We test ship handling for naval architects, and the next job is a 24 m, 80-tonne wind-farm crew catamaran with a waterjet in each hull. I need a free-running 1:12 model for our indoor freshwater basin, with no towing post and no tether. It has to run straight, circle, zigzag and crash-stop under radio control while it logs its own motions. We'd build about two a year. It's a premium instrument, so trust in the data comes well before cost.

The lines come from the ship: 2.0 m long, 0.72 m beam, hull centres 470 mm apart, 90 mm draught, 45 kg ready to run. At least 4 kg of that must be ballast we can move. I want the ship's 25 knots to scale, 3.7 m/s, and ten minutes of mixed runs on a charge. The jets must steer 30° each way. For a crash-stop the pumps keep turning ahead, as on the ship, and we need at least half the thrust astern. The overhead cameras follow a 50 mm lit globe on an M8 stud, which must stand at least 900 mm above the water. With everything at its furthest, the boat has to fit a berth 2.4 m long and 0.8 m wide, under a 1.25 m beam.

We crane it in fully loaded. People will lean a hand on the decks (say 100 N), catch the lamp with a sleeve (20 N) and nudge the dock. No finger may get into a pump inlet. Loss of radio must stop the drive, and so must someone at the poolside. Pump parts must come out without cutting the boat. We have a normal model shop with wood, metal, laminating, printing and paint, plus outside suppliers for machining, castings, mouldings, sheet metal and circuit boards.

**Design reasoning**

**What the scale fixes**

Length scales by 12 and mass by 12³. 80 t becomes 46 kg in salt water and 45 kg in fresh. Speed scales by √12, so 25 knots becomes 3.7 m/s. I take resistance at that speed as a fifth of the weight, about 90 N, until a run shows better. The other load cases are the crane lift, the boat held by one hull, full thrust on a reversing device, and hands on deck.

**Where the weight goes**

The bridge between the hulls has only 20 mm between tunnel roof and deck. A drive battery is 62 mm tall, so one central pack would have to stand on deck and raise the centre of gravity. Each hull therefore gets its own pack, low down on two aluminium rails.

The same rails carry ten steel ballast blocks of 40 x 100 x 15 mm, about 0.46 kg each. The rails are tapped every 45 mm except at the frames. Moving both three-block stacks by 90 mm shifts the centre of gravity 2.8 x 90 / 45 = 5.6 mm. That is a trim adjustment; large changes need more steel.

**A hull for two boats a year**

A glass hull from a mould needs a plug and a mould first, which two boats a year don't repay. Routing the whole hull from cedar wastes work, because the sides aft of x = 900 mm are flat planes. I split it there:

- The bows are routed cedar half-shells with 4 mm walls. The round-bilged bottoms aft are routed cedar too, in one piece for each hull.
- The after sides, the after tunnel and the decks are 3 mm plywood, laser-cut, on 4 mm frames at 180 mm pitch.
- The frames have tabs that fit slots in the tunnel planks, so the parts space themselves.
- Pine battens give the thin edges a glue land.

A 100 N hand midway between frames, spread over a strip as wide as the span, gives 100 x 176 / 4 / 264 = 17 MPa in the deck. At 2 mm it would be 38 MPa, too close to what thin plywood carries.

The closed, empty hull is sheathed by hand in glass and epoxy, floated to find leaks, then painted.

**Joining the hulls**

Held by one hull, the other half of the boat (221 N) acts 345 mm from the supported hull's inner side, which makes 76 N m. The five plywood frames there are only 20 mm deep and would see about 57 MPa before the skins help. Three aluminium tubes, 20 x 20 x 2 mm, fill the same depth and take it alone at 32 MPa.

Four M8 eyes screw into solid plugs bonded in the outer two tubes, ahead of the deckhouse and behind it. With the centre of gravity near x = 1,223 mm, a fore eye carries about 160 N. The slings need a fore-and-aft spreader to clear the roof.

**Pump and motor**

I size each jet for 100 N. Through a 32 mm outlet the water leaves at √(100 / (1000 x 0.000804)) = 11.2 m/s, carrying 9.0 kg/s. At 3.7 m/s the two jets still give 2 x 9.0 x (11.2 – 3.7) = 135 N, half as much again as the resistance.

The jet holds 560 W. A motor giving 1 N m at 8,800 rpm delivers 920 W, so the pump must reach 61 % efficiency. A 28 mm outlet would need 69 %, which I don't expect from a 50 mm impeller.

The milled aluminium impeller runs with 0.3 mm tip gap in a turned casing. Seven vanes behind it take out the swirl. Five stainless steel bars, 2 mm thick and 6 mm high, guard each inlet with gaps under 7 mm. Their ends are glued into slots in the duct's sole, which take any push inward or sideways, and the hull's glass laps over them.

**Keeping a printed duct true**

The curved intake would need patterns if cast, for four a year. Printed nylon gives the shape directly but not the fits, so its seats carry 0.5 mm of stock and are bored and faced. The casing, bearing housing and motor bell locate on those seats and on each other, so no glue line sets the shaft's alignment. Two 608 bearings take the thrust and a water-lubricated bush carries the tail. A plywood cradle, bedded in epoxy with the motor clamped in it, keeps the motor's weight off the duct.

**Steering and going astern**

At 30° the side force is 100 x sin 30° = 50 N. Even if it all acted at the nozzle's lip, 30 mm behind the pivot, that is 1.5 N m. The servo stalls at 2 N m and works through equal 20 mm arms, so its ratio stays close to one across the travel.

Reversing the motor is ruled out by the brief. A plain cup behind the nozzle would reverse the jet, but the helm would do little astern. I use a split bucket: a central edge parts the jet between two scoops, and the nozzle steers by sharing it. I estimate 70 % of thrust astern.

The jet tries to lift the bucket with at most about 1.8 N m. A 4.5 N m servo with a 25 mm horn on a 40 mm lever gives at least 7.2 N m at stall. The horn ends near dead centre at full astern, so little torque is needed to hold there. Square to its rod, the stalled horn pushes 180 N. A 3 mm rod 260 mm long buckles at about 110 N, a 4 mm one at about 350 N, so this rod is 4 mm. A jam close to dead centre could push harder and still bend it, so the servo's end point must be set with care and its torque limited, to a figure that has to be worked out before release. Both rods pass the transom above the waterline, through bellows.

**Power, stopping and cables**

Each hull has a 22.2 V, 10 Ah pack, fuse, contactor and speed controller. At 50 A that is 12 minutes flat out. A pull key on the after deck, a radio switch on its own receiver channel and the control board's transistor lie in series with both contactor coils. A separate small battery keeps the logger alive after a stop.

Cables pass the engine bulkhead in rubber transits and the deck in glands. Water tapped behind the impeller, at about 0.6 bar, cools controller and motor through silicone hose. Motors, servos, batteries, bearings, seals, fasteners and all electronics but the control board are bought.

**House and lamp**

The deckhouse is 2 mm plywood on pine posts, held by four thumbscrews. It covers the hold hatches and overlaps the engine hatches, so it must come off to reach packs, ballast or motors; charging sockets on deck avoid that for daily use. A 16 mm aluminium tube carries the lamp. A 20 N catch at the globe bends it at 20 x 305 / 275 = 22 MPa where it leaves its foot.

**Building and servicing**

The guard bars are glued into the intake ducts, which are bonded in first. The hull is then closed, sheathed and painted before any other machinery goes in. Bearing housing and motor enter by the engine hatch; shaft, casing and stator enter through the transom. They come out the same ways, after the coupling and shaft circlip are released.

**Against the brief**

- Berth: met. 2,167 mm long at the bucket's furthest reach, 726 mm wide, 1,117 mm high.
- Globe: met, 1,002 mm above the water at the design draught.
- Hull sizes: met, 2,000 mm long and 720 mm wide without fender and strakes, with hull centres 470 mm apart.
- Mass 45 kg and draught 90 mm: estimates, to be weighed and floated.
- Movable ballast: met, 4.6 kg.
- Speed and half thrust astern: to be tested. Pump efficiency is the main doubt.
- Steering 30° each way: met, with stops at 33°.
- Straight runs, circles, zigzags, crash-stops and logging: to be tested on the water. An inertial unit and a card logger are aboard.
- Ten minutes of mixed runs: to be tested. A full pack gives 12 minutes at a steady 50 A if it is run flat; mixed runs should draw less.
- Crane lift: met in the tubes, at 32 MPa even when one hull holds the boat, where 6063-T6 yields at about 170; the glued joints need a proof lift.
- Hand on deck: met, at 17 MPa, in birch plywood with its face grain fore and aft, which breaks at about 60. Across the grain it carries far less, so the cutting drawing must show the direction.
- Lamp catch: met in the mast, whose 22 MPa is far below its yield of about 170, and in the lamp's stem and stud. A 6 mm plastic neck would see 20 x 46 / 21.2 = 43 MPa, about its strength, so the lamp's stud, body and stem are aluminium, which may mean a special order. Bored 4 mm for its wires, the stem sees 20 x 46 / 17 = 54 MPa and stands 240. The stud's thread root, 102 mm below the globe's centre, sees the most: 20 x 102 / 26.5 = 77 MPa. The stem reaches 12 mm into the globe, where the catch presses with 3 MPa; 2 mm deep, it would be about 120. The globe's hold on the stem is to be tested.
- Dock nudges: at the bow and sides a rubber fender and strakes take them; to be tested. Missed astern: the lowered bucket reaches 159 mm behind the transom with nothing to shield it, so a guard must be added behind the jets.
- Finger guard: met at a push of 10 N. It would bend a printed nylon bar, 3 mm thick, 10 x 110³ / (192 x 1,600 x 22.5) = 1.9 mm aside, so two of them would open from 10 to 14 mm. It moves a stainless steel bar 10 x 130³ / (192 x 193,000 x 4) = 0.15 mm, so two of these open from 6.8 to 7.1 mm, too narrow for a finger. The five bars take 10 mm of the inlet's 51 mm width, where three of nylon would take 9 mm. A firm push on them is to be tested.
- Pump removal: met for everything that fits into the intake duct, except its guard bars; missed for these, which are glued in under the hull's glass, and for the duct itself, which is bonded in. To come out, the duct would need screwed seals below the waterline and an engine hatch with no frame across it, so the buyer must answer before release: may the duct and its bars stay in for good, as part of the hull?
- Stop by radio loss and by hand: provided in the circuit, to be tested before each session.
- Cost: not costed.

Two changes aren't in the model: a guard behind the jets, and a duct that comes out, which waits for the buyer's answer.

Weak spots: the hand sheathing depends on the person doing it, so each hull must be checked against templates of its lines before paint. The inertial unit sits about 70 mm ahead of the estimated centre of gravity, so its data need correcting. The nylon bucket flexes and takes up water, so steering astern needs a trial.

design.py (build123d, millimetres) builds the pieces and their assembly, and ends with product, the parts list, where each made piece names the folder of its shop programs. Its other words: bodies: what moves as one, the first standing still; joins: how the copies of a body hold; joints: a tree, each at 0 in the pose drawn; loops: pins that close a linkage; cables: drawn only; order: each copy with the way it comes from, and how far; show: about six seconds of the product at work; bends: pressed aside as the other moves; yearly: how many are made in a year; spec: the ratings, loads, sizes and flows of such a product; drives: what moves each axis; balances: it walks, flies, swims or balances. Part 1 of 5:

FILE: design.py
"""Free-running 1:12 test model of a crew catamaran, with one electric waterjet in each hull.

x runs aft from the stem, y to starboard, z up from the keel.
"""

import math
from functools import cache

from build123d import *


# ---------------------------------------------------------------- hull lines
LENGTH = 2000
HULL_Y = 235  # centre plane of each hull
HALF = 125  # half breadth of a hull at the knuckle
SIDE_Y = HULL_Y + HALF
CHINE_HALF = 110
LEDGE = 5  # spray ledge under the chine
CHINE_Z, KNUCKLE_Z, SHEER_Z = 104, 256, 297  # at the transom
RISE = 1 / 30  # all three climb toward the bow at this slope
CHINE_LIFT, SHEER_LIFT = 32, 14  # and by this much more at the stem
JOINT_X = 900  # routed bows ahead of it, planks on frames behind it
SHOULDER_X, PLAN_R = 690, 2750  # the deck edge turns in from here, on this radius
STEM = [(0, 290), (14, 205), (39, 128), (68, 60), (113, 15), (210, 0)]  # x, z
STEM_HALF = 3.5
PAD_JOINT, PAD_AFT = 12, 50  # half width of the flat keel pad
WALL = 4  # routed shells
FLOOR_Z = 7  # inside of the keel pad
RAIL, RAIL_EDGE, RIM = 2.5, 2, 5  # the ledge stands proud as a rail: by how much, its edge, its whole height
PLANK = 3
STATION = 60  # between the sections that the shells are lofted through
FLARE = (HALF - CHINE_HALF) / (KNUCKLE_Z - CHINE_Z)
GLUE = 0.1  # play of a glued fit
# Skin, decks and bulwarks leave the machines sealed with epoxy on both faces, and unpainted. The closed, empty hull is faired and sheathed
# by hand in two plies of 160 g/m2 glass and epoxy, over all its seams, floated to find leaks, and painted; that skin of 0.4 is not drawn

# ---------------------------------------------------------------- frames and decks
FRAME_PITCH, FRAME_T, BULKHEAD_T, FRAME_WEB = 180, 4, 4, 22
BOW_FRAME_X = [k * FRAME_PITCH for k in range(5)]
RIB_X = BOW_FRAME_X[2:]
HOLD_FRAME_X = [JOINT_X + k * FRAME_PITCH for k in (1, 2, 3)]
BULKHEAD_X = JOINT_X + 4 * FRAME_PITCH
ENGINE_FRAME_X = JOINT_X + 5 * FRAME_PITCH
TRANSOM_T = 6
TRANSOM_X = LENGTH - TRANSOM_T
AFT_RUN = TRANSOM_X - JOINT_X
DECK_Z, FOREDECK_Z = 305, 400
BEAM_Z = DECK_Z - PLANK  # top of the frames
TUNNEL_Z, TUNNEL_BOW_Z, COVE_R = 279, 352, 33
ROOF_Z = TUNNEL_Z + PLANK  # top of the tunnel roof
COVE_LAND = 2
ARCH_T, ARCH_PLAY = 6, 0.2
BATTEN_W, BATTEN_H = 8, 12
CLAMP_Z = BEAM_Z - BATTEN_H  # underside of the deck clamps, which thin out forward where the knuckle battens rise under them
TAB_Z, TAB_H = (175, 225), 20  # tabs of the frames, which the tunnel planks hold at their stations
DOWEL_D, DOWEL_L, DOWEL_Z = 8, 30, (70, 160)  # two set each bow on the fore bulkhead
TUBE, TUBE_WALL, TUBE_L, PACKER = 20, 2, 680, 24  # crossbeams; packers hold the outer two off bulkhead and transom
FLOAT = (165, 100, 120)  # buoyancy block
FLOAT_Z = 190
LIMBER_D = 16

# ---------------------------------------------------------------- bulwarks and strakes
BULWARK_NOSE_Z = 404
BULWARK_TOP = [(120, 474), (450, 452), (800, 430), (1290, 405), (1670, 393), (1971, 392)]  # x, z
STERN_LEAN = 18
BACKING_T, BACKING_LAP = 4, 45  # a strake behind the seam of each side bulwark, and how far it reaches over the seam
DECK_Y = SIDE_Y - PLANK - BACKING_T
PORT_H = 16  # freeing ports, with their sills level with the deck
PORT_Z = DECK_Z + PORT_H / 2
SIDE_PORTS = [(945, 42), (1940, 56)]  # x, length
STERN_PORTS = [(208, 44), (321, 40)]  # y, length
WEDGE_Y = 236
KNEE_Y, KNEE_FOOT, KNEE_H = (-100, 0, 100), 45, 70
STRAKE_T, STRAKE_H = 3, 12
LOWER_STRAKE_X, LOWER_STRAKE_Z = 822, 297
UPPER_STRAKE_X, UPPER_STRAKE_Z = 805, 386
FENDER_T, FENDER_Z, FENDER_CHEEK = 8, (353, 403), (95, 175)

# ---------------------------------------------------------------- deckhouse
PANEL = 2
FILM = 0.5
POST = 10  # corner posts
SALOON_X, SALOON_AFT, SALOON_Y = 992, 1592, 345
CABIN_AFT, CABIN_Y = 1808, 214
EAVES_Z, CORNICE_T, EAVES, CORNICE_W = 528, 12, 10, 24
BRIDGE_Z = EAVES_Z + CORNICE_T + PANEL  # floor of the wheelhouse
BROW_RISE = 28  # the fascia over each long saloon window is arched
SILL_Z, HEAD_Z, SILL_DROP = 434, 522, 18  # lower windows; the long one deepens forward
MULLION = 9  # from a corner to the glass
SHORT_PANE = 100
WHEEL_Y, WHEEL_FRONT_Y = 316, 280
WHEEL_X, WHEEL_CORNER_X = 1005, 1162  # on its floor
WHEEL_RAKE = 12.5
WHEEL_TOP = 719
WHEEL_SILL_Z, WHEEL_HEAD_Z, WHEEL_SILL_DROP = 625, 711, 14
WHEEL_CORNICE_T, WHEEL_EAVES, WHEEL_AFT_EAVES, WHEEL_CORNICE_W = 24, 16, 42, 24
WHEEL_ROOF_Z = WHEEL_TOP + WHEEL_CORNICE_T
ROOF_ROUND, ROOF_INSET = 10, 12  # the upper cornice has a rounded edge, and the roof lies flush in its rebate
FRONT_PANES = 4
WALL_TAB, SIDE_TAB_X, BACK_TAB_Y = 30, (1230, 1520), (-150, 150)  # the wheelhouse stands in slots of the lower roof

# ---------------------------------------------------------------- fasteners
CLEAR_3, CLEAR_4, CLEAR_6 = 3.4, 4.5, 6.6
WOOD_PILOT, WOOD_CLEAR = 2.5, 3.8  # for 3.5 tapping screws
INSERT_PILOT = 6  # M4 insert for wood
HEAT_INSERT, FLANGE_INSERT = (4, 6), (5, 8)  # M3 and M4 heat-set inserts: hole, length

# ---------------------------------------------------------------- mast
MAST_X, MAST_D, MAST_WALL, MAST_L = 1268, 16, 2, 215
MAST_FLANGE, MAST_FLANGE_T, MAST_PCD = 48, 4, 37
MAST_SOCKET, MAST_FOOT_H, MAST_HEAD_H, MAST_GRIP = 26, 44, 48, 22
MAST_SEAT = 16.1
MAST_BORE, MAST_PAD_D = 10, 64
MAST_Z = WHEEL_ROOF_Z + MAST_FLANGE_T + 2
MAST_HEAD_Z = MAST_Z + MAST_L - MAST_GRIP
LAMP_Z = MAST_HEAD_Z + MAST_HEAD_H
LAMP_BODY, LAMP_BODY_H, LAMP_STUD, LAMP_STUD_L = 20, 52, 8, 10
GLOBE_D, GLOBE_Z, GLOBE_SEAT = 50, 1092, 12  # the lamp's stem reaches so far into the globe
LEAD_HOLE, LEAD_HOLE_Z = 5, 145  # where the lamp's lead enters the tube

# ---------------------------------------------------------------- hatches
HATCH_W, COAMING_W, COAMING_H, LID_T = 200, 20, 12, 5
GASKET_T, GASKET_SQUEEZED, SPACER_D = 6, 4, 8  # the lids are screwed down onto spacers
LID_Z = DECK_Z + COAMING_H + GASKET_SQUEEZED
LID_TOP = LID_Z + LID_T
HOLD_HATCH, ENGINE_HATCH, WELL_HATCH, WELL_W = (1010, 1540), (1640, 1938), (1080, 1264), 160  # from x, to x
HOLD_SCREW_X, ENGINE_SCREW_X, WELL_SCREW_X = (-225, -75, 75, 225), (-110, -15, 110), (-50, 50)  # along both sides; each end has one more
CLEAT, CLEAT_T, CLEAT_L, CLEAT_HOLE = 30, 3, 70, 18  # angles that hold the deckhouse, on the corner posts of the saloon
HOUSE_SCREWS = [(x, s * (SALOON_Y - CLEAT_L / 2)) for x in (SALOON_X - CLEAT_HOLE, SALOON_AFT + CLEAT_HOLE) for s in (-1, 1)]  # into pads, and into the middle crossbeam
PAD_W, HOUSE_THREAD = 36, 4
CROSSBEAM_X = (JOINT_X + BULKHEAD_T + PACKER + TUBE / 2, BULKHEAD_X - TUBE / 2, TRANSOM_X - PACKER - TUBE / 2)
EYE_Y, EYE_THREAD, PLUG_W, PLUG_L = 310, 8, 15, 60  # the plugs are square bar, with 1 of room in the tube for thickened epoxy
PLUG_Z = ROOF_Z + TUBE - TUBE_WALL - PLUG_W / 2  # a waxed screw draws each up against the tube's top wall while the epoxy sets
EYES = [(x, s * EYE_Y) for x in CROSSBEAM_X[::2] for s in (-1, 1)]  # ahead of the deckhouse and behind it: slings from a fore-and-aft spreader run clear

# ---------------------------------------------------------------- waterjet, from the transom on the shaft's axis
SHAFT_Z = 60
IMPELLER_X, IMPELLER_D, TIP_GAP, OUTLET_D = -50, 50, 0.3, 32
PUMP_BORE = IMPELLER_D + 2 * TIP_GAP
HUB_D, HUB_L, HUB_BORE = 20, 22, 8.02
BLADES, BLADE_WRAP, BLADE_PITCH, BLADE_T, BLADE_EDGE = 5, 54, 58, 2.6, 1.2
RPM, THRUST = 8800, 100  # the jet leaves at 11 m/s; newtons
HUB_X, HUB_CHAMFER = IMPELLER_X - HUB_L / 2, 0.3  # the nut, at 3 N m, clamps the hub's fore face on a square shoulder of the shaft
PIN_D, PIN_L, PIN_SLOT, PIN_SLOT_DEPTH, PIN_PLAY, WASHER_T = 3, 14, 3.1, 4.5, 0.5, 1.6
PIN_X = HUB_X + PIN_SLOT_DEPTH - PIN_PLAY - PIN_D / 2  # the pin only drives: it stands clear of its slot's floor
SHAFT_D, SHAFT_X, JOURNAL_D, NUT_THREAD = 8, (-229, -20), 4, 6  # h5 in the lightly loaded bearings: it draws out aft, with its impeller
SHAFT_BODY, THRUST_SHOULDER, SEAL_LEAD = 12, 10, 3.5  # the seal runs on the body; a cone to DIN 3760 leads its lip on from the bearings' shoulder
SHOULDER_AT, JOURNAL_AT = IMPELLER_X + HUB_L / 2 - 0.5, -29
CASING_X, CASING_D, SPIGOT_D, SPIGOT_L = -72, 60, 56, 12
FLANGE_D, FLANGE_T, FLANGE_PCD, FLANGE_CLOCK = 84, 6, 72, 45  # 4 x M4
PILOT_D, PILOT_L = 55, 3
ORING_CORD, ORING_DEPTH, ORING_GROOVE = 1.5, 1.1, 2
# Casing, bearing housing, bell, motor and stator line up on machined seats of the duct and of each other, so no glue line sets their alignment.
PRINT_STOCK = 0.5  # on every seat and face of a printed piece that is machined
BARREL_D, BARREL_X, COLLAR_L, COLLAR_RIM, COLLAR_RIM_T, COLLAR_GAP = 68, -77, 20, 90, 4, 0.5  # thickened epoxy fills the gap in the transom
SEAL_PLAY, NOSE_PLAY, REGISTER_PLAY = 0.06, 0.5, 0.04  # across a spigot that an O-ring seals, ahead of its end, across a dry one
SEAT_LEAD = (0.7, 1.5)  # lead-in for an O-ring: a side, and deep
TAIL_D = 5  # shank of the hose tails, which are glued in
TAP_X, TAP_Z, TAP_BOSS, TAP_HOLE, GALLERY = -29, 39, 12, 4, (6, 1)  # cooling water leaves by a groove between the casing's O-rings
DUCT = [(-72, 25.2, -25.2), (-90, 24, -28), (-105, 20.5, -36), (-120, 15, -52), (-135, 7.5, -74), (-150, -1, -92), (-180, -21, -111), (-210, -39, -129), (-240, -53, -143), (-268, -64, -154)]  # x, roof, floor
DUCT_WALL = 3
SOLE_X, SOLE_W, SOLE_R, SOLE_LAP = (-276, -100), 70, 11, 6
GRILLE_X, GRILLE_Y, GRILLE_L, GRILLE_T, GRILLE_H = -190, (-17.6, -8.8, 0, 8.8, 17.6), 156, 2, 6  # gaps under 7, against fingers; 4 of the sole stays above the bars' slots
BOSS_X, BOSS_D, BOSS_PAD, SLEEVE_D = (-188, -166), 46, 1, 19
HAUNCH, SPINE_T = (36, 42, 40), 6  # they brace the boss, which carries the motor
HOUSING_D, HOUSING_PILOT, HOUSING_FLANGE, HOUSING_FLANGE_T, HOUSING_PCD, HOUSING_L = 28, 8, 43, 4, 36, 34
HOUSING_AFT = BOSS_X[0] + HOUSING_PILOT
HOUSING_GRIP, HEAD_WAY, RIM_L = 10, 6, 8  # under its screws' heads, their counterbores, the straight part of its rim
BELL_D, BELL_BORE, BELL_FLANGE, BELL_T, BELL_PCD, BELL_RECESS, BELL_THREAD, BELL_WINDOW = 46, 40, 62, 4, 54, 3, 8, 14  # 4 x M3
BEARING_D, BEARING_W, BEARING_SEAT, WEB_BORE, SEAL_DEPTH = 22, 7, 22.01, 17, 7.3  # 608 bearings in an H7 seat, lip seal 12 x 22 x 7
BEARING_AFT = HOUSING_AFT - 16
BEARING_FRONT = BEARING_AFT - 2 * BEARING_W
WEEP_X, WEEP_D = BOSS_X[0] - HOUSING_FLANGE_T / 2, 2
SHAFT_CLIP, BORE_CLIP = (7.6, 0.9, 0.8), (23, 1.1, 1)  # DIN 471 8, DIN 472 22: groove, its width, ring
COUPLING_D, COUPLING_HUB, COUPLING_JAW, COUPLING_X = 25, 11, 8, -233
MOTOR_X, MOTOR_D, MOTOR_L, MOTOR_PCD, MOTOR_PILOT, MOTOR_SHAFT = -258, 42, 80, 30, 16, 21  # its face has 4 x M4
JACKET_D, JACKET = 48, (12, 64)
CRADLE_X, CRADLE_T, CRADLE_W = MOTOR_X - sum(JACKET) / 2, 18, 156  # it clamps the motor's jacket to the hull's bottom, so that nothing rings under full speed
CAP_W, CAP_H, CAP_BAND, CAP_GAP, CAP_SCREW_Y, CAP_WASHER_T = 108, 14, 12, 1, 42, 0.8
STATOR_FLANGE_T, STATOR_WALL, STATOR_HUB_X = 5, 2.5, -38
VANES, VANE_X, VANE_T, VANE_EDGE = 7, (-33, 12), 1.8, 1
VANE_INLET, VANE_R = 48, 19  # the swirl meets the vanes at this angle on this radius; they turn it straight aft
OUTLET_X = 38
BUSH_BORE, BUSH_D, BUSH_L, BUSH_FLANGE, BUSH_FLANGE_T = 4, 5.5, 4, 9.5, 0.75
BUSH_SEAT = BUSH_D + 2 * GLUE  # a printed hole holds no press fit
TAIL_BUSH_X, TAIL_SEAT, TAIL_SEAT_L = -27, BUSH_D - 0.03, 10  # a press fit, reamed in one set-up with the stator's pilot
PIVOT_L, PIVOT_D, END_PLAY, LUG_T, LUG_R = 6, 3.96, 0.3, 4.5, 8  # shoulder screws 4 x 6
STEER_X, STEER, STEER_STOP, NOZZLE_L, NOZZLE_BOSS = 40, 30, 33, 30, 29
STOP_R, STOP_D, STOP_HORN = 16, 6, 8
# A split-duct bucket: two scoops send the jet forward, outward and under the keel, with 70 % of its thrust; the nozzle steers by sharing it between them.
# Full thrust always tends to raise it: 1.2 N m when it is down, 1.8 N m at most (5 degrees short of that), nothing from 25 degrees up.
BUCKET_X, BUCKET_Z, BUCKET_SWING = 40, -22, 70
FORK_Y, FORK_W, FORK_ROOT, FORK_EAR_T, EAR_R = 30, 20, 20, 6, 9  # each cheek swings in a fork of the stator, on a shoulder screw 6 x 20 with a lock nut
FORK_BORE, FORK_BUSH_D, FORK_FLANGE, FORK_FLANGE_T, FORK_THREAD, FORK_WASHER_T = 6, 8, 12, 1, 5, 1
SCOOP_TILT, SCOOP_TURN, SCOOP_R, SCOOP_T, SCOOP_LIP = 15, 150, 30, 3, 8
SPLITTER_AT, SPLITTER_EDGE, SCOOP_Z = 66, 0.8, (-26, 30)  # from the pivot, along and square to the tilt
CHEEK_T, CHEEK_CHORD, CHEEK_WINDOW = 6, 10, [(50, -18), (64, -26), (96, -26), (96, 23), (60, 23), (50, 18)]  # water passes through the cheeks
CHORD_T, CHEEK_WINDOW_R = 14, 5  # the cheeks thicken inward round their windows, so that the jet can't sway the splitter aside
TIE_BOX, TIE_BOX_HOLE = 14, 9  # depth of the box behind the scoops; powder and water leave it through the cheeks
ARM, BUCKET_ARM, ARM_R, BRACE_T = 20, 40, 5, 6  # the tiller, which is as long as its servo's horn, and the bucket's lever
REVERSE_ARM, HORN_LEAN = 25, 30  # from this angle to its rod the reverse horn turns 137 degrees, nearly to dead centre: full astern asks 0.2 N m of the servo
ROD_D, ROD_SPAN, ROD_THREAD = 3, 170, 13
REVERSE_ROD_D, REVERSE_SPAN = 4, 260
ROD_END_H, ROD_END_B, ROD_ENGAGED = 21, 6, 8
ROD_L, REVERSE_ROD_L = (span - 2 * (ROD_END_H - ROD_ENGAGED) for span in (ROD_SPAN, REVERSE_SPAN))
STEER_ROD_Z, BUCKET_ROD_Y = 54.5, 49
ROD_RISE = 90 - SCOOP_TILT - BUCKET_SWING / 2  # the reverse rod climbs forward, so both rods pass the transom above the waterline
SLANT_AT, SLANT_PLUG, SLANT_FLANGE, SLANT_FLANGE_T = 72, 26, 34, 3  # its spigot, which begins so far from the lever's pin
HOUSED, HOUSED_R = 3, 2.5  # the servo bearer's housing in the transom: its depth and corners
BEARER_H, BEARER_HORN, BEARER_WINDOW, SERVO_PLATE, SERVO_PLATE_PITCH = 50, 12, (58, 24), (98, 36), 84
BELLOWS_D, BELLOWS_L, FOLDS = 16, 80, 15
REVERSE_BELLOWS_L, REVERSE_FOLDS = 111, 21  # the stroke closes its folds to half their length
CUFF_D, CUFF_L, CUFF_GRIP, ROD_TIE_W = 6.4, 6, 0.4, 2.5
NECK_D, NECK_Z, BEAD_Z, ROD_WAY = 15, (-13, -7), -15, 13  # the bellows' spigot: its neck, the end of its bead, its bore
TIE_W, TIE_T = 3.6, 1
SERVO_L, SERVO_W, SERVO_EARS, SERVO_EAR_T, SERVO_HOLES = 40.4, 20, 54.5, 2.5, (49.5, 10)  # standard servo
SERVO_UP, SERVO_DOWN, SERVO_MID, SERVO_COLLAR, SPLINE_D, HORN_TOP, HORN_T = 10, 26.7, -10.1, 1.6, 5.9, 16.6, 3
TRAY_T, TRAY_X, TRAY_Y = 3, (-176, -87), (-58, 21)
TRAY_TOP = STEER_ROD_Z - ROD_END_B / 2 - HORN_TOP
BEARER_Y = BUCKET_ROD_Y + ROD_END_B / 2 + HORN_TOP + TRAY_T
TRAY_POSTS = [(-95, -13), (-95, 13), (-170, 0)]  # over 3.5 of wall stays under their inserts
OUTLET_AT, DRAIN_AT, DRAIN_D, DRAIN_THREAD = (-62, 42), (-64, -35), 12, 8  # y, z in the transom
HOLD_DRAIN_Z, PROBE_X = FLOOR_Z + 8.5, (1590, 1675)  # a plugged drain through the engine bulkhead, and a bilge probe on each side of it

# ---------------------------------------------------------------- ballast and electrics
RAIL_Y, RAIL_W, RAIL_H, RAIL_Z, RAIL_X = 42, 16, 10, 40, (910, 1616)
RAIL_PITCH = FRAME_PITCH / 4
RAIL_HOLES = [JOINT_X + k * RAIL_PITCH for k in range(1, 16) if k % 4]
BALLAST = (40, 100, 15)
BALLAST_X = {3: RAIL_HOLES[3], 2: RAIL_HOLES[9]}  # stacks by their blocks: she floats level at a draught of 90; the other holes are for trimming
PACK, PACK_X = (160, 60, 62), RAIL_HOLES[7]
PACK_TRAY_T, PACK_TRAY_W, PACK_TRAY_H = 2, 104, 24
MAT_T, BUFFER = 2, (50, 20)  # rubber under each pack, and at both ends of a drive pack
PACK_Z = RAIL_Z + RAIL_H + PACK_TRAY_T + MAT_T
STRAP_W, STRAP_T, STRAP_X = 20, 1.5, 62
BOARD_T = 12  # plywood pads under screwed units
EAR_T = 3
POWER_PANEL, POWER_Z = (176, 100), 170
FUSE, CONTACTOR, JUNCTION = (26, 56, 22), (36, 36, 42), (26, 64, 20)  # width, length, height
FUSE_Y, JUNCTION_Y = 56, -56  # outboard of the hull's centre plane
JUNCTION_COLUMNS, JUNCTION_ROWS = (5.5, -5.5), (24, 14, -14, -24)  # the loom's plug lies between them
CONTROLLER, CONTROLLER_Z = (44, 80, 26), 178
ACCELEROMETER, ACCELEROMETER_Z = (20, 20, 12), 200
TRANSIT, TRANSIT_Z = (124, 24), 255
POWER_WAYS, SIGNAL_WAYS = (48, 34), (10, -4, -18, -32, -46)
POWER_D, PHASE_D, LEAD_D, FEED_D, LOOM_D, HOSE_D = 5, 4, 3, 4, 6.5, 6.5
WAY_Y, WAY_Z, WAY_D = 96, 215, 12  # cable holes in the frames
GLAND_THREAD, GLAND_HOLE, GLAND_L, GLAND_H, GLAND_AF, GLAND_NUT_T = 12.5, 12.8, 8, 19, 15, 4  # PG7
DECK_GLAND_X = 1566
KEY_X, FITTING_X = 1880, 970  # the pull key stands on the starboard engine lid; the other fittings over the holds, ahead of the deckhouse
SWITCH_Y, CHARGE_Y, VENT_Y = 160, 200, 248  # the logic pack has its switch to starboard and its charging socket to port
SWITCH_D, SWITCH_L, SWITCH_THREAD, SWITCH_NUT_T = 16, 26, 15, 3  # both have M16 x 1 barrels
SWITCH_PLUG = (11, 9, 16)  # keyed, on the switch's tabs; it passes the nut
SWITCH_WAY, SWITCH_LEAD_Y, SWITCH_LEAD_Z = 8, 101, ROOF_Z + 10  # between the logic switch's leads, and where they pass the frame
CHARGE_D, CHARGE_TAIL, CHARGE_FLANGE, CHARGE_FLANGE_T, CHARGE_NOSE, CHARGE_NUT_T = 20, 24, 26, 3, 9, 4  # round connector, M20 x 1
CHARGE_PLUG, CHARGE_SUNK, CHARGE_LEAD_D = (10, 26, 20), 8, 7
VENT_D, VENT_TAIL, VENT_AF, VENT_H, VENT_NUT_T = 25, 10, 30, 12, 5  # M25 x 1.5
BOX, BOX_X, BOX_WALL, BOX_LID_H, BOX_GLAND_Z = (170, 120, 46), 1405, 3, 12, 32
BOX_Z = DECK_Z + BOARD_T
BOX_EARS = [(x, s * (BOX[1] / 2 + 7)) for x in (-60, 60) for s in (-1, 1)]
BOX_POSTS = [(a * (BOX[0] / 2 - 7), b * (BOX[1] / 2 - 7)) for a in (-1, 1) for b in (-1, 1)]
BOX_GLANDS = [(1, -32), (1, 4), (-1, -36), (-1, 24)]  # end, y
SOCKET_Y, SOCKET_D, SOCKET_TAIL, SOCKET_FACE, SOCKET_NUT_T = -6, 10, 12, 3, 2.5  # M8 circular connector, in the box's fore wall
PLUG_THREAD, PLUG_REACH, LAMP_PLUG_L = 8, 6.5, 33
PCB, PCB_Y, PCB_Z, PCB_T, PCB_HOLE = (120, 72), -12, 11, 1.6, 3.2
PCB_HOLES = [(a * (PCB[0] / 2 - 5), b * (PCB[1] / 2 - 5)) for a in (-1, 1) for b in (-1, 1)]
RECEIVER, LOGGER, RADIO_SWITCH = (40, 22, 13), (30, 20, 8), (26, 18, 10)
WELL_X = sum(WELL_HATCH) / 2
SENSOR_PLATE, SENSOR_BEARER, SENSOR_BEARER_Y = (136, 112, 4), (20, 10), 46
SENSOR_Z = ROOF_Z + SENSOR_BEARER[1] + SENSOR_PLATE[2]
SENSOR_SCREWS = [(x, s * SENSOR_BEARER_Y) for x in (-42, 22) for s in (-1, 1)]
IMU, IMU_X, IMU_DOWEL_Y = (36, 40, 20), -18, 12
DIAMOND_HEAD, DIAMOND_LAND, DIAMOND_ANGLE = 4.5, 0.6, 30  # a dowel sets the inertial unit, and a diamond pin its heading
DIAMOND_SHANK, DIAMOND_SHANK_L, DIAMOND_LEAD = 2, 4, 0.3  # its head is shut in between the plate and the floor of the unit's hole
PIN_PRESS = 0.02  # interference of both in the plate
LOGIC_PACK, LOGIC_X = (37, 68, 19), 42
WELL_GLANDS = [(WELL_X + LOGIC_X, 105), (WELL_X + IMU_X, -105)]  # in the deck, so that the lid comes off by itself


# ================================================================ helpers
LOW = (Align.CENTER, Align.CENTER, Align.MIN)
HIGH = (Align.CENTER, Align.CENTER, Align.MAX)
SIDES = (-1, 1)  # port, starboard


def outline(points):
    """A sketch inside the given corners."""
    with BuildSketch() as sketch:
        with BuildLine():
            Polyline(*points, close=True)
        make_face()
    return sketch.sketch


def eased(points, radius):
    """The same, with all corners rounded."""
    with BuildSketch() as sketch:
        add(outline(points))
        fillet(sketch.vertices(), radius)
    return sketch.sketch


def both_ways(points):
    """The corners of a whole outline, from those of its half."""
    return [*points, *[(-u, v) for u, v in reversed(points) if u]]


def across(x):
    """The plane of a frame: y and z are its sketch's axes."""
    return Plane.YZ.offset(x)


def alongside(y):
    """A fore-and-aft plane: x and z are its sketch's axes, and it faces port."""
    return Plane.XZ.offset(-y)


def pair(plane, thickness):
    """The two places of a flat piece: turned over on the port side, and on the plane to starboard."""
    flip = lambda v: Vector(v.X, -v.Y, v.Z)
    return [Location(Plane(flip(plane.origin + plane.z_dir * thickness), flip(plane.x_dir), -flip(plane.z_dir))), Location(plane)]


def strip_pair(place):
    """The two places of a strip that lies along x about its middle: end for end on the port side."""
    plane, flip = Plane(place), lambda v: Vector(v.X, -v.Y, v.Z)
    return [Location(Plane(flip(plane.origin), -flip(plane.x_dir), flip(plane.z_dir))), place]


def flat(plane, points):
    """Points of the boat, in a plane's own coordinates."""
    return [tuple(plane.to_local_coords(Vector(p)))[:2] for p in points]


def plate(sketch, thickness):
    with BuildPart() as part:
        extrude(sketch, amount=thickness, dir=(0, 0, 1))
    return part.part


def strip(section, length):
    """A sawn strip along x, about its middle."""
    with BuildPart() as part:
        with BuildSketch(across(-length / 2)):
            add(outline(section))
        extrude(amount=length, dir=(1, 0, 0))
    return part.part


def turned(profile):
    """A body of revolution about z, from its corners (radius, z)."""
    with BuildPart() as part:
        with BuildSketch(Plane.XZ):
            add(outline(profile))
        revolve(axis=Axis.Z)
    return part.part


# ================================================================ hull lines
def bow(x):
    """0 at the joint and behind it, 1 at the stem."""
    return max(JOINT_X - x, 0) / JOINT_X


def chine_z(x):
    return CHINE_Z + (LENGTH - x) * RISE + CHINE_LIFT * bow(x) ** 2


def knuckle_z(x):
    return KNUCKLE_Z + (LENGTH - x) * RISE + SHEER_LIFT * bow(x) ** 2


def sheer_z(x):
    return knuckle_z(x) + SHEER_Z - KNUCKLE_Z


def deck_half(x, inset=0):
    """Half breadth of one hull at the knuckle and above it."""
    return HALF - PLAN_R + math.sqrt((PLAN_R - inset) ** 2 - max(SHOULDER_X - x, 0) ** 2)


def chine_half(x):
    return CHINE_HALF - (CHINE_HALF - STEM_HALF) * bow(x) ** 2.2


def side_half(x, z):
    """Half breadth of one hull above the chine."""
    share = min((z - chine_z(x)) / (knuckle_z(x) - chine_z(x)), 1)
    return chine_half(x) + (deck_half(x) - chine_half(x)) * share


def rail(x):
    """Corners of the spray rail, from its ledge up to the side."""
    y, z = chine_half(x) + RAIL, chine_z(x)
    return [(y, z), (y, z + RAIL_EDGE), (side_half(x, z + RIM), z + RIM)]


def tunnel_half(x, z):
    return HULL_Y - side_half(x, z)


def bilge(x):
    """Keel, pull and chine point of the bottom's curve: a V forward, a round bilge aft."""
    run = max(x - JOINT_X, 0) / (LENGTH - JOINT_X)
    edge = chine_half(x) - LEDGE * (1 - 0.75 * bow(x) ** 2)
    pad = PAD_JOINT + (PAD_AFT - PAD_JOINT) * run * (2 - run) - 9 * bow(x) * (2 - bow(x)) - 10 * bow(x) ** 8
    full = 0.82 + 0.08 * run - 0.25 * bow(x) ** 2
    low = 0.16 - 0.08 * run + 0.25 * bow(x) ** 2
    return (pad, 0), (pad + (edge - pad) * full, chine_z(x) * low), (edge, chine_z(x))


def bottom_inside(x, inset=0):
    """The same three points for the inside of the bottom shell."""
    keel, pull, edge = bilge(x)
    return (keel[0] - 1, FLOOR_Z + inset), (pull[0] - 0.8 * WALL - inset, pull[1] + WALL + inset), (edge[0] - WALL - inset, edge[1] + RIM)


def bow_room(x, inset=0):
    """Half section of the room in a bow shell; it runs out through the centre plane behind the stem."""
    back = 60 * max(1 - x / FRAME_PITCH, 0) ** 3 + WALL + inset
    keel, pull, edge = bilge(x)
    wide, top, far = deck_half(x) - back, sheer_z(x) - WALL - inset, -HALF
    start = (keel[0] - back - 14, FLOOR_Z - 2 + inset)
    corner, draft = 18, 0.02
    with BuildSketch() as room:
        with BuildLine():
            Bezier(start, (pull[0] - back + 2, pull[1] + WALL), (edge[0] - back, edge[1]))
            Polyline((edge[0] - back, edge[1]), (wide, knuckle_z(x)), (wide, top + 1 - draft * HALF), (wide - HALF + far, top + 1 + draft * HALF), (wide - HALF + far, start[1]), start)
        make_face()
        fillet(room.vertices().sort_by_distance((wide, top))[0], corner)
    return room.sketch


SLOPE = math.degrees(math.atan(RISE))
MID_X = JOINT_X + AFT_RUN / 2
PLANK_PLANE = Plane((LENGTH, SIDE_Y, KNUCKLE_Z), (1, 0, -RISE), (FLARE * RISE, -1, FLARE))  # outer face of the side plank
TUNNEL_PLANE = Plane((LENGTH, HULL_Y - HALF, KNUCKLE_Z), (1, 0, -RISE), (FLARE * RISE, 1, FLARE))
PLANK_Y = PLANK * math.hypot(1, FLARE)  # the leaning planks, measured level
ARCH_SLOPE = (TUNNEL_BOW_Z - TUNNEL_Z) / JOINT_X
ARCH_PLACE = Pos(0, 0, TUNNEL_BOW_Z + ARCH_T) * Rot(0, math.degrees(math.atan(ARCH_SLOPE)), 0)


def arch_z(x):
    """Underside of the tunnel between the bows."""
    return TUNNEL_BOW_Z - ARCH_SLOPE * x


# ================================================================ hull skin
@cache
def make_bow_shell_right():
    """Starboard half of either bow, about the hull's centre plane."""
    with BuildPart() as shell:
        for x in range(0, JOINT_X + 1, STATION):
            keel, pull, edge = bilge(x)
            with BuildSketch(across(x)):
                with BuildLine():
                    Bezier(keel, pull, edge)
                    Polyline(edge, *rail(x), (deck_half(x), knuckle_z(x)), (deck_half(x), sheer_z(x)), (-20, sheer_z(x)), (-20, 0), keel)
                make_face()
        loft()
        with BuildSketch(Plane.XZ):  # stem and forefoot
            with BuildLine():
                Spline(*STEM, tangents=[(0.05, -1), (1, -0.05)])
                Polyline(STEM[-1], (STEM[-1][0], -10), (-10, -10), (-10, STEM[0][1]), STEM[0])
            make_face()
        extrude(amount=HALF, both=True, mode=Mode.SUBTRACT)
        for x in range(0, JOINT_X + 2 * STATION, STATION):
            with BuildSketch(across(x)):
                add(bow_room(min(x, JOINT_X)))
        loft(mode=Mode.SUBTRACT)
        split(bisect_by=Plane.XZ, keep=Keep.BOTTOM)
    return shell.part


def make_bow_shell_left():
    with BuildPart() as shell:
        add(mirror(make_bow_shell_right(), about=Plane.XZ, mode=Mode.PRIVATE))
    return shell.part


def make_bottom_shell():
    """Keel pad, bilges and spray ledges of one hull, from the joint to the transom."""
    with BuildPart() as shell:
        for k in range(7):
            x = JOINT_X + AFT_RUN * k / 6
            outer, inner = bilge(x), bottom_inside(x)
            with BuildSketch(across(x)):
                with BuildLine():
                    for s in SIDES:
                        Bezier(*[(s * y, z) for y, z in outer])
                        Polyline(*[(s * y, z) for y, z in (outer[2], *rail(x), inner[2])])
                        Bezier(*[(s * y, z) for y, z in inner])
                    for y, z in (outer[0], inner[0]):
                        Line((-y, z), (y, z))
                make_face()
        loft()
        with BuildSketch(Plane.XY.offset(-1)):  # opening for the intake duct
            with Locations((LENGTH + sum(SOLE_X) / 2, 0)):
                RectangleRounded(SOLE_X[1] - SOLE_X[0] + 4 * GLUE, SOLE_W + 4 * GLUE, SOLE_R + 2 * GLUE)
        extrude(amount=FLOOR_Z + 2, mode=Mode.SUBTRACT)
    return shell.part


def make_side_plank():
    low, high = lambda x: chine_z(x) + RIM, lambda x: knuckle_z(x) - PLANK * FLARE
    corners = [(x, HULL_Y + side_half(x, edge(x)), edge(x)) for x, edge in ((JOINT_X, low), (TRANSOM_X, low), (TRANSOM_X, high), (JOINT_X, high))]
    return plate(outline(flat(PLANK_PLANE, corners)), PLANK)


def make_tunnel_plank():
    low, high = lambda x: chine_z(x) + RIM, lambda x: TUNNEL_Z - PLANK * FLARE
    wet = lambda corners: outline(flat(TUNNEL_PLANE, [(x, plank_tunnel_y(x, z), z) for x, z in corners]))
    with BuildSketch() as blank:
        add(wet([(x, edge(x)) for x, edge in ((JOINT_X, low), (TRANSOM_X, low), (TRANSOM_X, high), (JOINT_X, high))]))
        for x in (JOINT_X, *HOLD_FRAME_X, BULKHEAD_X, ENGINE_FRAME_X):  # slots for the frames' tabs
            for z in TAB_Z:
                x0, x1, z0, z1 = x - GLUE, x + FRAME_T + GLUE, z - PLANK * FLARE - GLUE, z + TAB_H + GLUE
                add(wet([(x0, z0), (x1, z0), (x1, z1), (x0, z1)]), mode=Mode.SUBTRACT)
    return plate(blank.sketch, PLANK)


def plank_tunnel_y(x, z):
    """Wet face of the starboard tunnel plank."""
    return HULL_Y - HALF + FLARE * (knuckle_z(x) - z)


def make_sheer_strake():
    with BuildSketch() as blank:
        add(outline([(JOINT_X, knuckle_z(JOINT_X)), (TRANSOM_X, knuckle_z(TRANSOM_X)), (TRANSOM_X, sheer_z(TRANSOM_X)), (JOINT_X, sheer_z(JOINT_X))]))
        with Locations((SIDE_PORTS[0][0], PORT_Z)):
            SlotOverall(SIDE_PORTS[0][1], PORT_H, mode=Mode.SUBTRACT)
    return plate(blank.sketch, PLANK)


def tunnel_roof_half(x):
    return plank_tunnel_y(x, TUNNEL_Z) + PLANK_Y + BATTEN_W


def make_tunnel_roof():
    corners = [(x, s * tunnel_roof_half(x)) for x, s in ((JOINT_X, -1), (TRANSOM_X, -1), (TRANSOM_X, 1), (JOINT_X, 1))]
    return plate(outline(corners), PLANK)


COVE_TOE = FLARE * COVE_R  # how far the tunnel plank falls away over the cove's height
COVE_PLACE = Pos(MID_X, plank_tunnel_y(MID_X, TUNNEL_Z), TUNNEL_Z) * Rot(0, 0, -math.degrees(FLARE * RISE))


def make_tunnel_cove():
    """The fillet between a tunnel plank and the roof; its origin lies in their corner."""
    toe, tip = (COVE_TOE - COVE_LAND, -COVE_R), (-COVE_R - COVE_LAND, -COVE_LAND)
    with BuildPart() as cove:
        with BuildSketch(across(-AFT_RUN / 2 + 2 * GLUE)):
            with BuildLine():
                Polyline(tip, (tip[0], 0), (0, 0), (COVE_TOE, -COVE_R), toe)
                RadiusArc(toe, tip, -COVE_R - 5)
            make_face()
        extrude(amount=AFT_RUN - 4 * GLUE, dir=(1, 0, 0))
    return cove.part


def make_tunnel_arch():
    """Roof of the tunnel between the bows, whose flare its sides follow."""
    section = lambda x: Plane(ARCH_PLACE.inverse() * Location(across(x)))
    with BuildPart() as arch:
        for x in (*range(0, JOINT_X, STATION), JOINT_X - ARCH_PLAY):
            z = arch_z(x)
            half = tunnel_half(x, z - COVE_R)
            top, foot = (half + WALL, z + ARCH_T), (half + WALL, z - COVE_R)
            toe, tip = (half - 2 * COVE_LAND, foot[1]), (half - COVE_R - 2 * COVE_LAND, z)
            with BuildSketch(section(x)):
                with BuildLine():
                    for s in SIDES:
                        Polyline(*[(s * y, h) for y, h in (top, foot, toe)])
                        TangentArc((s * tip[0], tip[1]), (s * toe[0], toe[1]), tangent=(s, 0))
                    for y, h in (top, tip):
                        Line((-y, h), (y, h))
                make_face()
        loft()
        for x in range(-STATION, JOINT_X + 2 * STATION, STATION):  # the room between the bows
            with BuildSketch(section(x)):
                add(outline(both_ways([(tunnel_half(x, z) - ARCH_PLAY, z) for z in (chine_z(x), knuckle_z(x), sheer_z(x))])))
        loft(mode=Mode.INTERSECT)
    return arch.part


CLAMP_NOTCH = [(DECK_Y - HULL_Y - BATTEN_W - GLUE, z) for z in (CLAMP_Z - GLUE, BEAM_Z)]


def transom_blank():
    """The ends of the deck clamps set it, in notches behind the stern strake."""
    x, top = LENGTH - TRANSOM_T, sheer_z(TRANSOM_X)
    keel, pull, edge = bilge(x)
    corner = plank_tunnel_y(x, TUNNEL_Z)
    toe, tip = (corner + COVE_TOE - COVE_LAND, TUNNEL_Z - COVE_R), (corner - COVE_R - COVE_LAND, TUNNEL_Z - COVE_LAND)
    with BuildSketch() as blank:
        with BuildLine():
            for s in SIDES:
                at = lambda way, y, z: (s * (HULL_Y + way * y), z)
                for way in SIDES:
                    Bezier(*[at(way, *p) for p in (keel, pull, edge)])
                Line(at(-1, *keel), at(1, *keel))
                Polyline(at(1, *edge), *[at(1, *p) for p in rail(x)], at(1, HALF, knuckle_z(x)), at(1, HALF, top), at(1, HALF - PLANK, top), at(1, HALF - PLANK, CLAMP_Z - GLUE), *[at(1, *p) for p in CLAMP_NOTCH], (0, BEAM_Z))
                Polyline(at(-1, *edge), *[at(-1, *p) for p in rail(x)], (s * toe[0], toe[1]))
                RadiusArc((s * toe[0], toe[1]), (s * tip[0], tip[1]), -s * (COVE_R + 5))
            Line((-tip[0], tip[1]), tip)
        make_face()
        for y, z, d in transom_holes():
            with Locations(*[(s * HULL_Y + y, z) for s in SIDES]):
                Circle(d / 2, mode=Mode.SUBTRACT)
    return plate(blank.sketch, TRANSOM_T)


def make_transom():
    with BuildPart() as transom:
        add(transom_blank())
        with BuildSketch():  # housings for the servo bearers
            with Locations(*[(s * HULL_Y + BEARER_Y + BOARD_T / 2, BEARER_Z) for s in SIDES]):
                RectangleRounded(BOARD_T + 2 * GLUE, BEARER_H + 2 * HOUSED_R, HOUSED_R)
        extrude(amount=HOUSED, mode=Mode.SUBTRACT)
    return transom.part


# ================================================================ decks, bulwarks and strakes
def make_foredeck():
    y0, y1 = HULL_Y + deck_half(0, PLANK), SIDE_Y - PLANK
    with BuildSketch() as blank:
        with BuildLine():
            for s in SIDES:
                TangentArc((SHOULDER_X, s * y1), (0, s * y0), tangent=(-1, 0))
                Polyline((SHOULDER_X, s * y1), (JOINT_X + BULKHEAD_T, s * y1), (JOINT_X + BULKHEAD_T, 0))
            Line((0, -y0), (0, y0))
        make_face()
    return plate(blank.sketch, PLANK)


def round_the_bow(profile, inset, thickness, aft):
    """A strip with the given side view, bent along the starboard deck edge; inset is that of its outer face."""
    angle = math.asin(SHOULDER_X / PLAN_R)
    at = lambda r, a: (SHOULDER_X - r * math.sin(a), SIDE_Y - PLAN_R + r * math.cos(a))
    radii = (PLAN_R - inset, PLAN_R - inset - thickness)
    with BuildPart() as part:
        with BuildSketch():
            with BuildLine():
                for r in radii:
                    ThreePointArc(at(r, angle), at(r, angle / 2), at(r, 0))
                    Line(at(r, 0), (aft, at(r, 0)[1]))
                Line(*[at(r, angle) for r in radii])
                Line(*[(aft, at(r, 0)[1]) for r in radii])
            make_face()
        extrude(amount=2 * FOREDECK_Z, dir=(0, 0, 1))
        with BuildSketch(Plane.XZ):
            add(profile)
        extrude(amount=2 * SIDE_Y, dir=(0, 1, 0), mode=Mode.INTERSECT)
    return part.part


def to_port(part):
    with BuildPart() as mirrored:
        add(mirror(part, about=Plane.XZ, mode=Mode.PRIVATE))
    return mirrored.part


def bulwark_profile():
    with BuildSketch() as profile:
        with BuildLine():
            Spline(*BULWARK_TOP)
            Polyline(BULWARK_TOP[0], (0, BULWARK_NOSE_Z), (-2, BULWARK_NOSE_Z), (-2, sheer_z(-2)))
            ThreePointArc(*[(x, sheer_z(x)) for x in (-2, JOINT_X / 2, JOINT_X)])
            Polyline((JOINT_X, sheer_z(JOINT_X)), (TRANSOM_X, sheer_z(TRANSOM_X)), (LENGTH, sheer_z(TRANSOM_X)), (LENGTH, BEAM_Z + 1), BULWARK_TOP[-1])
        make_face()
        with Locations((SIDE_PORTS[1][0], PORT_Z)):
            SlotOverall(SIDE_PORTS[1][1], PORT_H, mode=Mode.SUBTRACT)
    return profile.sketch


def make_bulwark_starboard():
    return round_the_bow(bulwark_profile(), 0, PLANK, LENGTH)


def make_bulwark_port():
    return to_port(make_bulwark_starboard())


def make_backing_strake():
    """It stands on the knuckle batten, passes the deck, and laps both sheer strake and bulwark.."""
    start, top = JOINT_X + BULKHEAD_T, sheer_z(TRANSOM_X) + BACKING_LAP
    foot = [(x, knuckle_z(x) + (BATTEN_H + GLUE) / 2) for x in (start, TRANSOM_X)]
    stern = [(TRANSOM_X, CLAMP_Z), (LENGTH, CLAMP_Z), (LENGTH, BEAM_Z), (KNEE_X, BEAM_Z), (KNEE_X, DECK_Z), (KNEE_X - (top - DECK_Z) * math.tan(math.radians(STERN_LEAN)), top)]
    with BuildSketch() as blank:
        add(outline([*foot, *stern, (start, sheer_z(start) + BACKING_LAP)]))
        for x, length in SIDE_PORTS:
            with Locations((x, PORT_Z)):
                SlotOverall(length, PORT_H, mode=Mode.SUBTRACT)
    return plate(blank.sketch, BACKING_T)


STERN_PLANE = Plane((LENGTH, 0, BEAM_Z + 1), (0, 1, 0), (math.cos(math.radians(STERN_LEAN)), 0, math.sin(math.radians(STERN_LEAN)))).offset(-PLANK)


def make_stern_bulwark():
    slant = lambda z: (z - BEAM_Z - 1) / math.cos(math.radians(STERN_LEAN))
    with BuildSketch() as blank:
        Rectangle(2 * (SIDE_Y - PLANK), slant(BULWARK_TOP[-1][1]), align=(Align.CENTER, Align.MIN))
        for y, length in STERN_PORTS:
            with Locations(*[(s * y, slant(PORT_Z)) for s in SIDES]):
                SlotOverall(length, PORT_H, mode=Mode.SUBTRACT)
    return plate(blank.sketch, PLANK)


def make_knee():
    """Its origin lies where the stern bulwark's inner face meets the deck.."""
    lean = KNEE_H * math.tan(math.radians(STERN_LEAN))
    return plate(outline([(0, 0), (-lean, KNEE_H), (-lean - 8, KNEE_H), (-KNEE_FOOT, 0)]), FRAME_T)


KNEE_X = STERN_PLANE.origin.X - (DECK_Z - STERN_PLANE.origin.Z) * math.tan(math.radians(STERN_LEAN))


def make_bow_block_starboard():
    """The wedge that ends a bulwark on the foredeck."""
    peak_x, peak_z = BULWARK_TOP[0]
    with BuildPart() as block:
        with BuildSketch(alongside(WEDGE_Y)):
            add(outline([(0, FOREDECK_Z), (peak_x, FOREDECK_Z), (peak_x, peak_z), (0, BULWARK_NOSE_Z)]))
        extrude(amount=HALF, dir=(0, 1, 0))
        with Locations((SHOULDER_X, SIDE_Y - PLAN_R, 0)):
            Cylinder(PLAN_R - PLANK, 2 * FOREDECK_Z, align=LOW, mode=Mode.INTERSECT)
    return block.part


def make_bow_block_port():
    return to_port(make_bow_block_starboard())


def upper_strake_profile():
    low, high = UPPER_STRAKE_Z - STRAKE_H / 2, UPPER_STRAKE_Z + STRAKE_H / 2
    return outline([(-2, FENDER_Z[0]), (FENDER_CHEEK[0], FENDER_Z[0] + 5), (FENDER_CHEEK[1], low), (UPPER_STRAKE_X, low), (UPPER_STRAKE_X, high), (FENDER_CHEEK[1], high), (-2, FENDER_Z[1])])


def make_upper_strake_starboard():
    return round_the_bow(upper_strake_profile(), -STRAKE_T, STRAKE_T, UPPER_STRAKE_X + 1)


def make_upper_strake_port():
    return to_port(make_upper_strake_starboard())


def make_lower_strake():
    with BuildPart() as strake:
        Box(LENGTH - LOWER_STRAKE_X, STRAKE_H, STRAKE_T, align=(Align.MIN, Align.CENTER, Align.MIN))
    return strake.part


def make_stern_strake():
    with BuildPart() as strake:
        Box(2 * (SIDE_Y + STRAKE_T), STRAKE_H, STRAKE_T, align=LOW)
    return strake.part


def make_bow_fender():
    with BuildSketch() as blank:
        RectangleRounded(2 * (HULL_Y + deck_half(0) + STRAKE_T), FENDER_Z[1] - FENDER_Z[0], 3)
    return plate(blank.sketch, FENDER_T)


# ================================================================ frames and battens
def plank_inside(x, z):
    """Inner face of the leaning planks, from the hull's centre plane."""
    return HALF - FLARE * (knuckle_z(x) - z) - PLANK_Y


def frame_sketch(x, thickness, top=BEAM_Z):
    """The inside of both hulls and of the bridge between them, notched for the battens."""
    keel, pull, edge = bottom_inside(x, GLUE)
    chine_top = edge[1] + BATTEN_H + 2 * GLUE
    low, high = knuckle_z(x + thickness) - BATTEN_H / 2 - 2 * GLUE, knuckle_z(x) + BATTEN_H / 2 + 2 * GLUE
    side, notch = HALF - PLANK, HALF - PLANK - BATTEN_W - GLUE
    if x == JOINT_X:
        sheer = [(notch, high), (side, high), (side, top)]
    else:
        under_clamp = [(side - BACKING_T, high), (side - BACKING_T, CLAMP_Z - GLUE), CLAMP_NOTCH[0]] if high < CLAMP_Z else [(CLAMP_NOTCH[0][0], low + BATTEN_H + 2 * GLUE)]
        sheer = [(notch, under_clamp[0][1]), *under_clamp, CLAMP_NOTCH[1]]
    chine = [edge, (edge[0], chine_top), (plank_inside(x, chine_top), chine_top)]
    outboard = [*chine, (plank_inside(x, low), low), (notch, low), *sheer, (-HULL_Y, top)]
    under, roof_edge = TUNNEL_Z - BATTEN_H - GLUE, HULL_Y - tunnel_roof_half(x) - GLUE
    tabs = [(plank_inside(x, z + up) + out, z + up) for z in TAB_Z for up, out in ((0, 0), (0, PLANK - GLUE), (TAB_H, PLANK - GLUE), (TAB_H, 0))]
    inboard = [*chine, *tabs, (plank_inside(x, under), under), (roof_edge, under), (roof_edge, ROOF_Z), (HULL_Y, ROOF_Z)]
    with BuildSketch() as frame:
        with BuildLine():
            for s in SIDES:
                for way, run in ((1, outboard), (-1, inboard)):
                    at = lambda y, z: (s * (HULL_Y + way * y), z)
                    Bezier(*[at(*p) for p in (keel, pull, edge)])
                    Polyline(at(0, keel[1]), at(*keel))
                    Polyline(*[at(*p) for p in run])
        make_face()
    return frame.sketch

def frame_opening(floor, top):
    """The opening in each hull, and the cable holes beside it."""
    half = HATCH_W / 2 - COAMING_W
    with BuildSketch() as one:
        add(outline(both_ways([(RAIL_Y + RAIL_W / 2 + 4, floor), (half, 115), (half, top)])))
        fillet(one.vertices().group_by(Axis.Y)[1], 60)
        with Locations((-WAY_Y, WAY_Z), (WAY_Y, WAY_Z)):
            Circle(WAY_D / 2)
    with BuildSketch() as both:
        with Locations((-HULL_Y, 0), (HULL_Y, 0)):
            add(one.sketch)
    return both.sketch


def hold_frame(x, lead_slots=()):
    with BuildSketch() as blank:
        add(frame_sketch(x, FRAME_T))
        add(frame_opening(RAIL_Z + RAIL_H / 2, DECK_Z), mode=Mode.SUBTRACT)
        with Locations(*[(s * HULL_Y + r * RAIL_Y, RAIL_Z + RAIL_H / 2) for s in SIDES for r in SIDES]):
            Rectangle(RAIL_W + 2 * GLUE, RAIL_H, mode=Mode.SUBTRACT)
        with Locations(*[(s * HULL_Y, FLOOR_Z) for s in SIDES]):  # limber holes
            Circle(LIMBER_D / 2, mode=Mode.SUBTRACT)
        for place in lead_slots:
            with Locations(place):
                SlotOverall(2 * SWITCH_WAY, SWITCH_WAY, mode=Mode.SUBTRACT)
    return plate(blank.sketch, FRAME_T)


def make_hold_frame_fore():
    return hold_frame(HOLD_FRAME_X[0], [(s * SWITCH_LEAD_Y, SWITCH_LEAD_Z) for s in SIDES])


def make_hold_frame_middle():
    return hold_frame(HOLD_FRAME_X[1])


def make_hold_frame_aft():
    return hold_frame(HOLD_FRAME_X[2])


def make_engine_frame():
    """It straddles the intake duct, and carries the deck across the hatch."""
    with BuildSketch() as blank:
        add(frame_sketch(ENGINE_FRAME_X, FRAME_T))
        add(frame_opening(0, BEAM_Z - FRAME_WEB), mode=Mode.SUBTRACT)
        with Locations(*[(s * HULL_Y + BEARER_Y + BOARD_T / 2, BEARER_Z) for s in SIDES]):  # notches for the servo bearers
            Rectangle(BOARD_T, BEARER_H + 2 * GLUE, mode=Mode.SUBTRACT)
    return plate(blank.sketch, FRAME_T)


def make_fore_bulkhead():
    """Its top is the step up to the foredeck."""
    with BuildSketch() as blank:
        add(frame_sketch(JOINT_X, BULKHEAD_T, FOREDECK_Z - PLANK))
        with Locations(*[(s * HULL_Y, z) for s in SIDES for z in DOWEL_Z]):
            Circle((DOWEL_D + GLUE) / 2, mode=Mode.SUBTRACT)
    return plate(blank.sketch, BULKHEAD_T)


def make_engine_bulkhead():
    with BuildSketch() as blank:
        add(frame_sketch(BULKHEAD_X, BULKHEAD_T))
        with Locations(*[(s * HULL_Y, TRANSIT_Z) for s in SIDES]):
            SlotOverall(*TRANSIT, mode=Mode.SUBTRACT)
        with Locations(*[(s * HULL_Y, HOLD_DRAIN_Z) for s in SIDES]):
            Circle(DRAIN_D / 2 + GLUE, mode=Mode.SUBTRACT)
    return plate(blank.sketch, BULKHEAD_T)


def bow_frame(x):
    """A foredeck beam that lies on both bows and reaches down between them to the arch."""
    floor, shelf, side = arch_z(x) + ARCH_T, sheer_z(x), HULL_Y + deck_half(x, PLANK)
    web = tunnel_half(x + FRAME_T, shelf) - GLUE
    return plate(outline(both_ways([(web, floor), (web, shelf), (side, shelf), (side, FOREDECK_Z - PLANK)])), FRAME_T)


def make_bow_plate():
    return bow_frame(BOW_FRAME_X[0])


def make_bow_beam_first():
    return bow_frame(BOW_FRAME_X[1])


def make_bow_beam_second():
    return bow_frame(BOW_FRAME_X[2])


def make_bow_beam_third():
    return bow_frame(BOW_FRAME_X[3])


def make_bow_beam_fourth():
    return bow_frame(BOW_FRAME_X[4])


def bow_rib(x, thickness, lightened=True):
    """A rib that fits the room of one bow."""
    with BuildSketch() as blank:
        add(bow_room(x, GLUE))
        add(bow_room(x + thickness, GLUE), mode=Mode.INTERSECT)
        split(bisect_by=Plane.YZ)
        mirror(about=Plane.YZ)
        if lightened:
            low, high = chine_z(x) / 2, sheer_z(x) - WALL - FRAME_WEB
            add(eased(both_ways([(chine_half(x) / 4, low), (chine_half(x) - FRAME_WEB - 2 * WALL, chine_z(x)), (deck_half(x) - FRAME_WEB - 2 * WALL, high)]), 15), mode=Mode.SUBTRACT)
    return plate(blank.sketch, thickness)


def make_bow_rib_fore():
    return bow_rib(RIB_X[0], FRAME_T)


def make_bow_rib_middle():
    return bow_rib(RIB_X[1], FRAME_T)


def make_bow_rib_aft():
    return bow_rib(RIB_X[2], FRAME_T, lightened=False)


def make_bow_former():
    with BuildPart() as former:
        add(bow_rib(JOINT_X - BULKHEAD_T, BULKHEAD_T, lightened=False))
        with Locations(*[(0, z) for z in DOWEL_Z]):
            Hole((DOWEL_D + GLUE) / 2)
    return former.part


def block(size, align=LOW):
    with BuildPart() as part:
        Box(*size, align=align)
    return part.part


def make_buoyancy_block():
    return block(FLOAT, (Align.MIN, Align.CENTER, Align.MIN))


BATTEN_L = AFT_RUN - 2
CHINE_BATTEN = [(-HALF + bottom_inside(LENGTH)[2][0], 0), *[(plank_inside(LENGTH, CHINE_Z + RIM + z) - HALF, z) for z in (0, BATTEN_H)], (-HALF + bottom_inside(LENGTH)[2][0], BATTEN_H)]
KNUCKLE_BATTEN = [(-PLANK - BATTEN_W, -BATTEN_H / 2), (-PLANK_Y - FLARE * BATTEN_H / 2, -BATTEN_H / 2), (-PLANK_Y, 0), (-PLANK_Y, BATTEN_H / 2), (-PLANK - BATTEN_W, BATTEN_H / 2)]
TUNNEL_STRINGER = [(PLANK_Y, 0), (PLANK_Y + FLARE * BATTEN_H, -BATTEN_H), (PLANK_Y + BATTEN_W, -BATTEN_H), (PLANK_Y + BATTEN_W, 0)]


def make_chine_batten():
    return strip(CHINE_BATTEN, BATTEN_L)


def make_knuckle_batten():
    return strip(KNUCKLE_BATTEN, BATTEN_L)


def make_tunnel_stringer():
    return strip(TUNNEL_STRINGER, BATTEN_L)


def make_deck_clamp():
    """It lies under the deck's edge all the way from the fore bulkhead, and runs through the transom."""
    start, on_batten = JOINT_X + BULKHEAD_T, BATTEN_H / 2 + GLUE / 2
    full_x = LENGTH - (CLAMP_Z - on_batten - KNUCKLE_Z) / RISE
    return plate(outline([(start, BEAM_Z), (start, knuckle_z(start) + on_batten), (full_x, CLAMP_Z), (LENGTH, CLAMP_Z), (LENGTH, BEAM_Z)]), BATTEN_W)


def make_beam_packer():
    return block((PACKER, TUBE_L, TUBE))


def make_crossbeam():
    with BuildPart() as beam:
        with BuildSketch(Plane.XZ):
            Rectangle(TUBE, TUBE)
            Rectangle(TUBE - 2 * TUBE_WALL, TUBE - 2 * TUBE_WALL, mode=Mode.SUBTRACT)
        extrude(amount=TUBE_L / 2, both=True)
        with Locations(*[(0, s * EYE_Y, TUBE / 2) for s in SIDES]):
            Hole((EYE_THREAD + 1) / 2, TUBE / 2)
    return beam.part


def beam_plug(size):
    """Bonded into the end of a crossbeam, and tapped."""
    with BuildPart() as plug:
        Box(PLUG_W, PLUG_L, PLUG_W)
        Hole(size / 2)
    return plug.part


def make_lifting_plug():
    return beam_plug(EYE_THREAD)


def make_house_plug():
    return beam_plug(HOUSE_THREAD)


def drilled_block(size, holes, d):
    """A block on z = 0 with holes right through."""
    with BuildPart() as part:
        Box(*size, align=LOW)
        with Locations(*holes):
            Hole(d / 2)
    return part.part


def make_insert_pad():
    """It lies under the deck, against the fore crossbeam."""
    return drilled_block((2 * (HOUSE_SCREWS[0][0] - CROSSBEAM_X[0]) - TUBE, PAD_W, BEAM_Z - ROOF_Z), [(0, 0)], INSERT_PILOT)


# ================================================================ main deck and hatches
def hatch_plan(ends, width, side_screws):
    """Where a hatch lies, its width, and its screws about its middle."""
    x, y = (ends[1] - ends[0] - COAMING_W) / 2, (width - COAMING_W) / 2
    return ends, width, [*[(at, s * y) for at in side_screws for s in SIDES], (-x, 0), (x, 0)]


HATCHES = {"hold": hatch_plan(HOLD_HATCH, HATCH_W, HOLD_SCREW_X), "engine": hatch_plan(ENGINE_HATCH, HATCH_W, ENGINE_SCREW_X), "well": hatch_plan(WELL_HATCH, WELL_W, WELL_SCREW_X)}
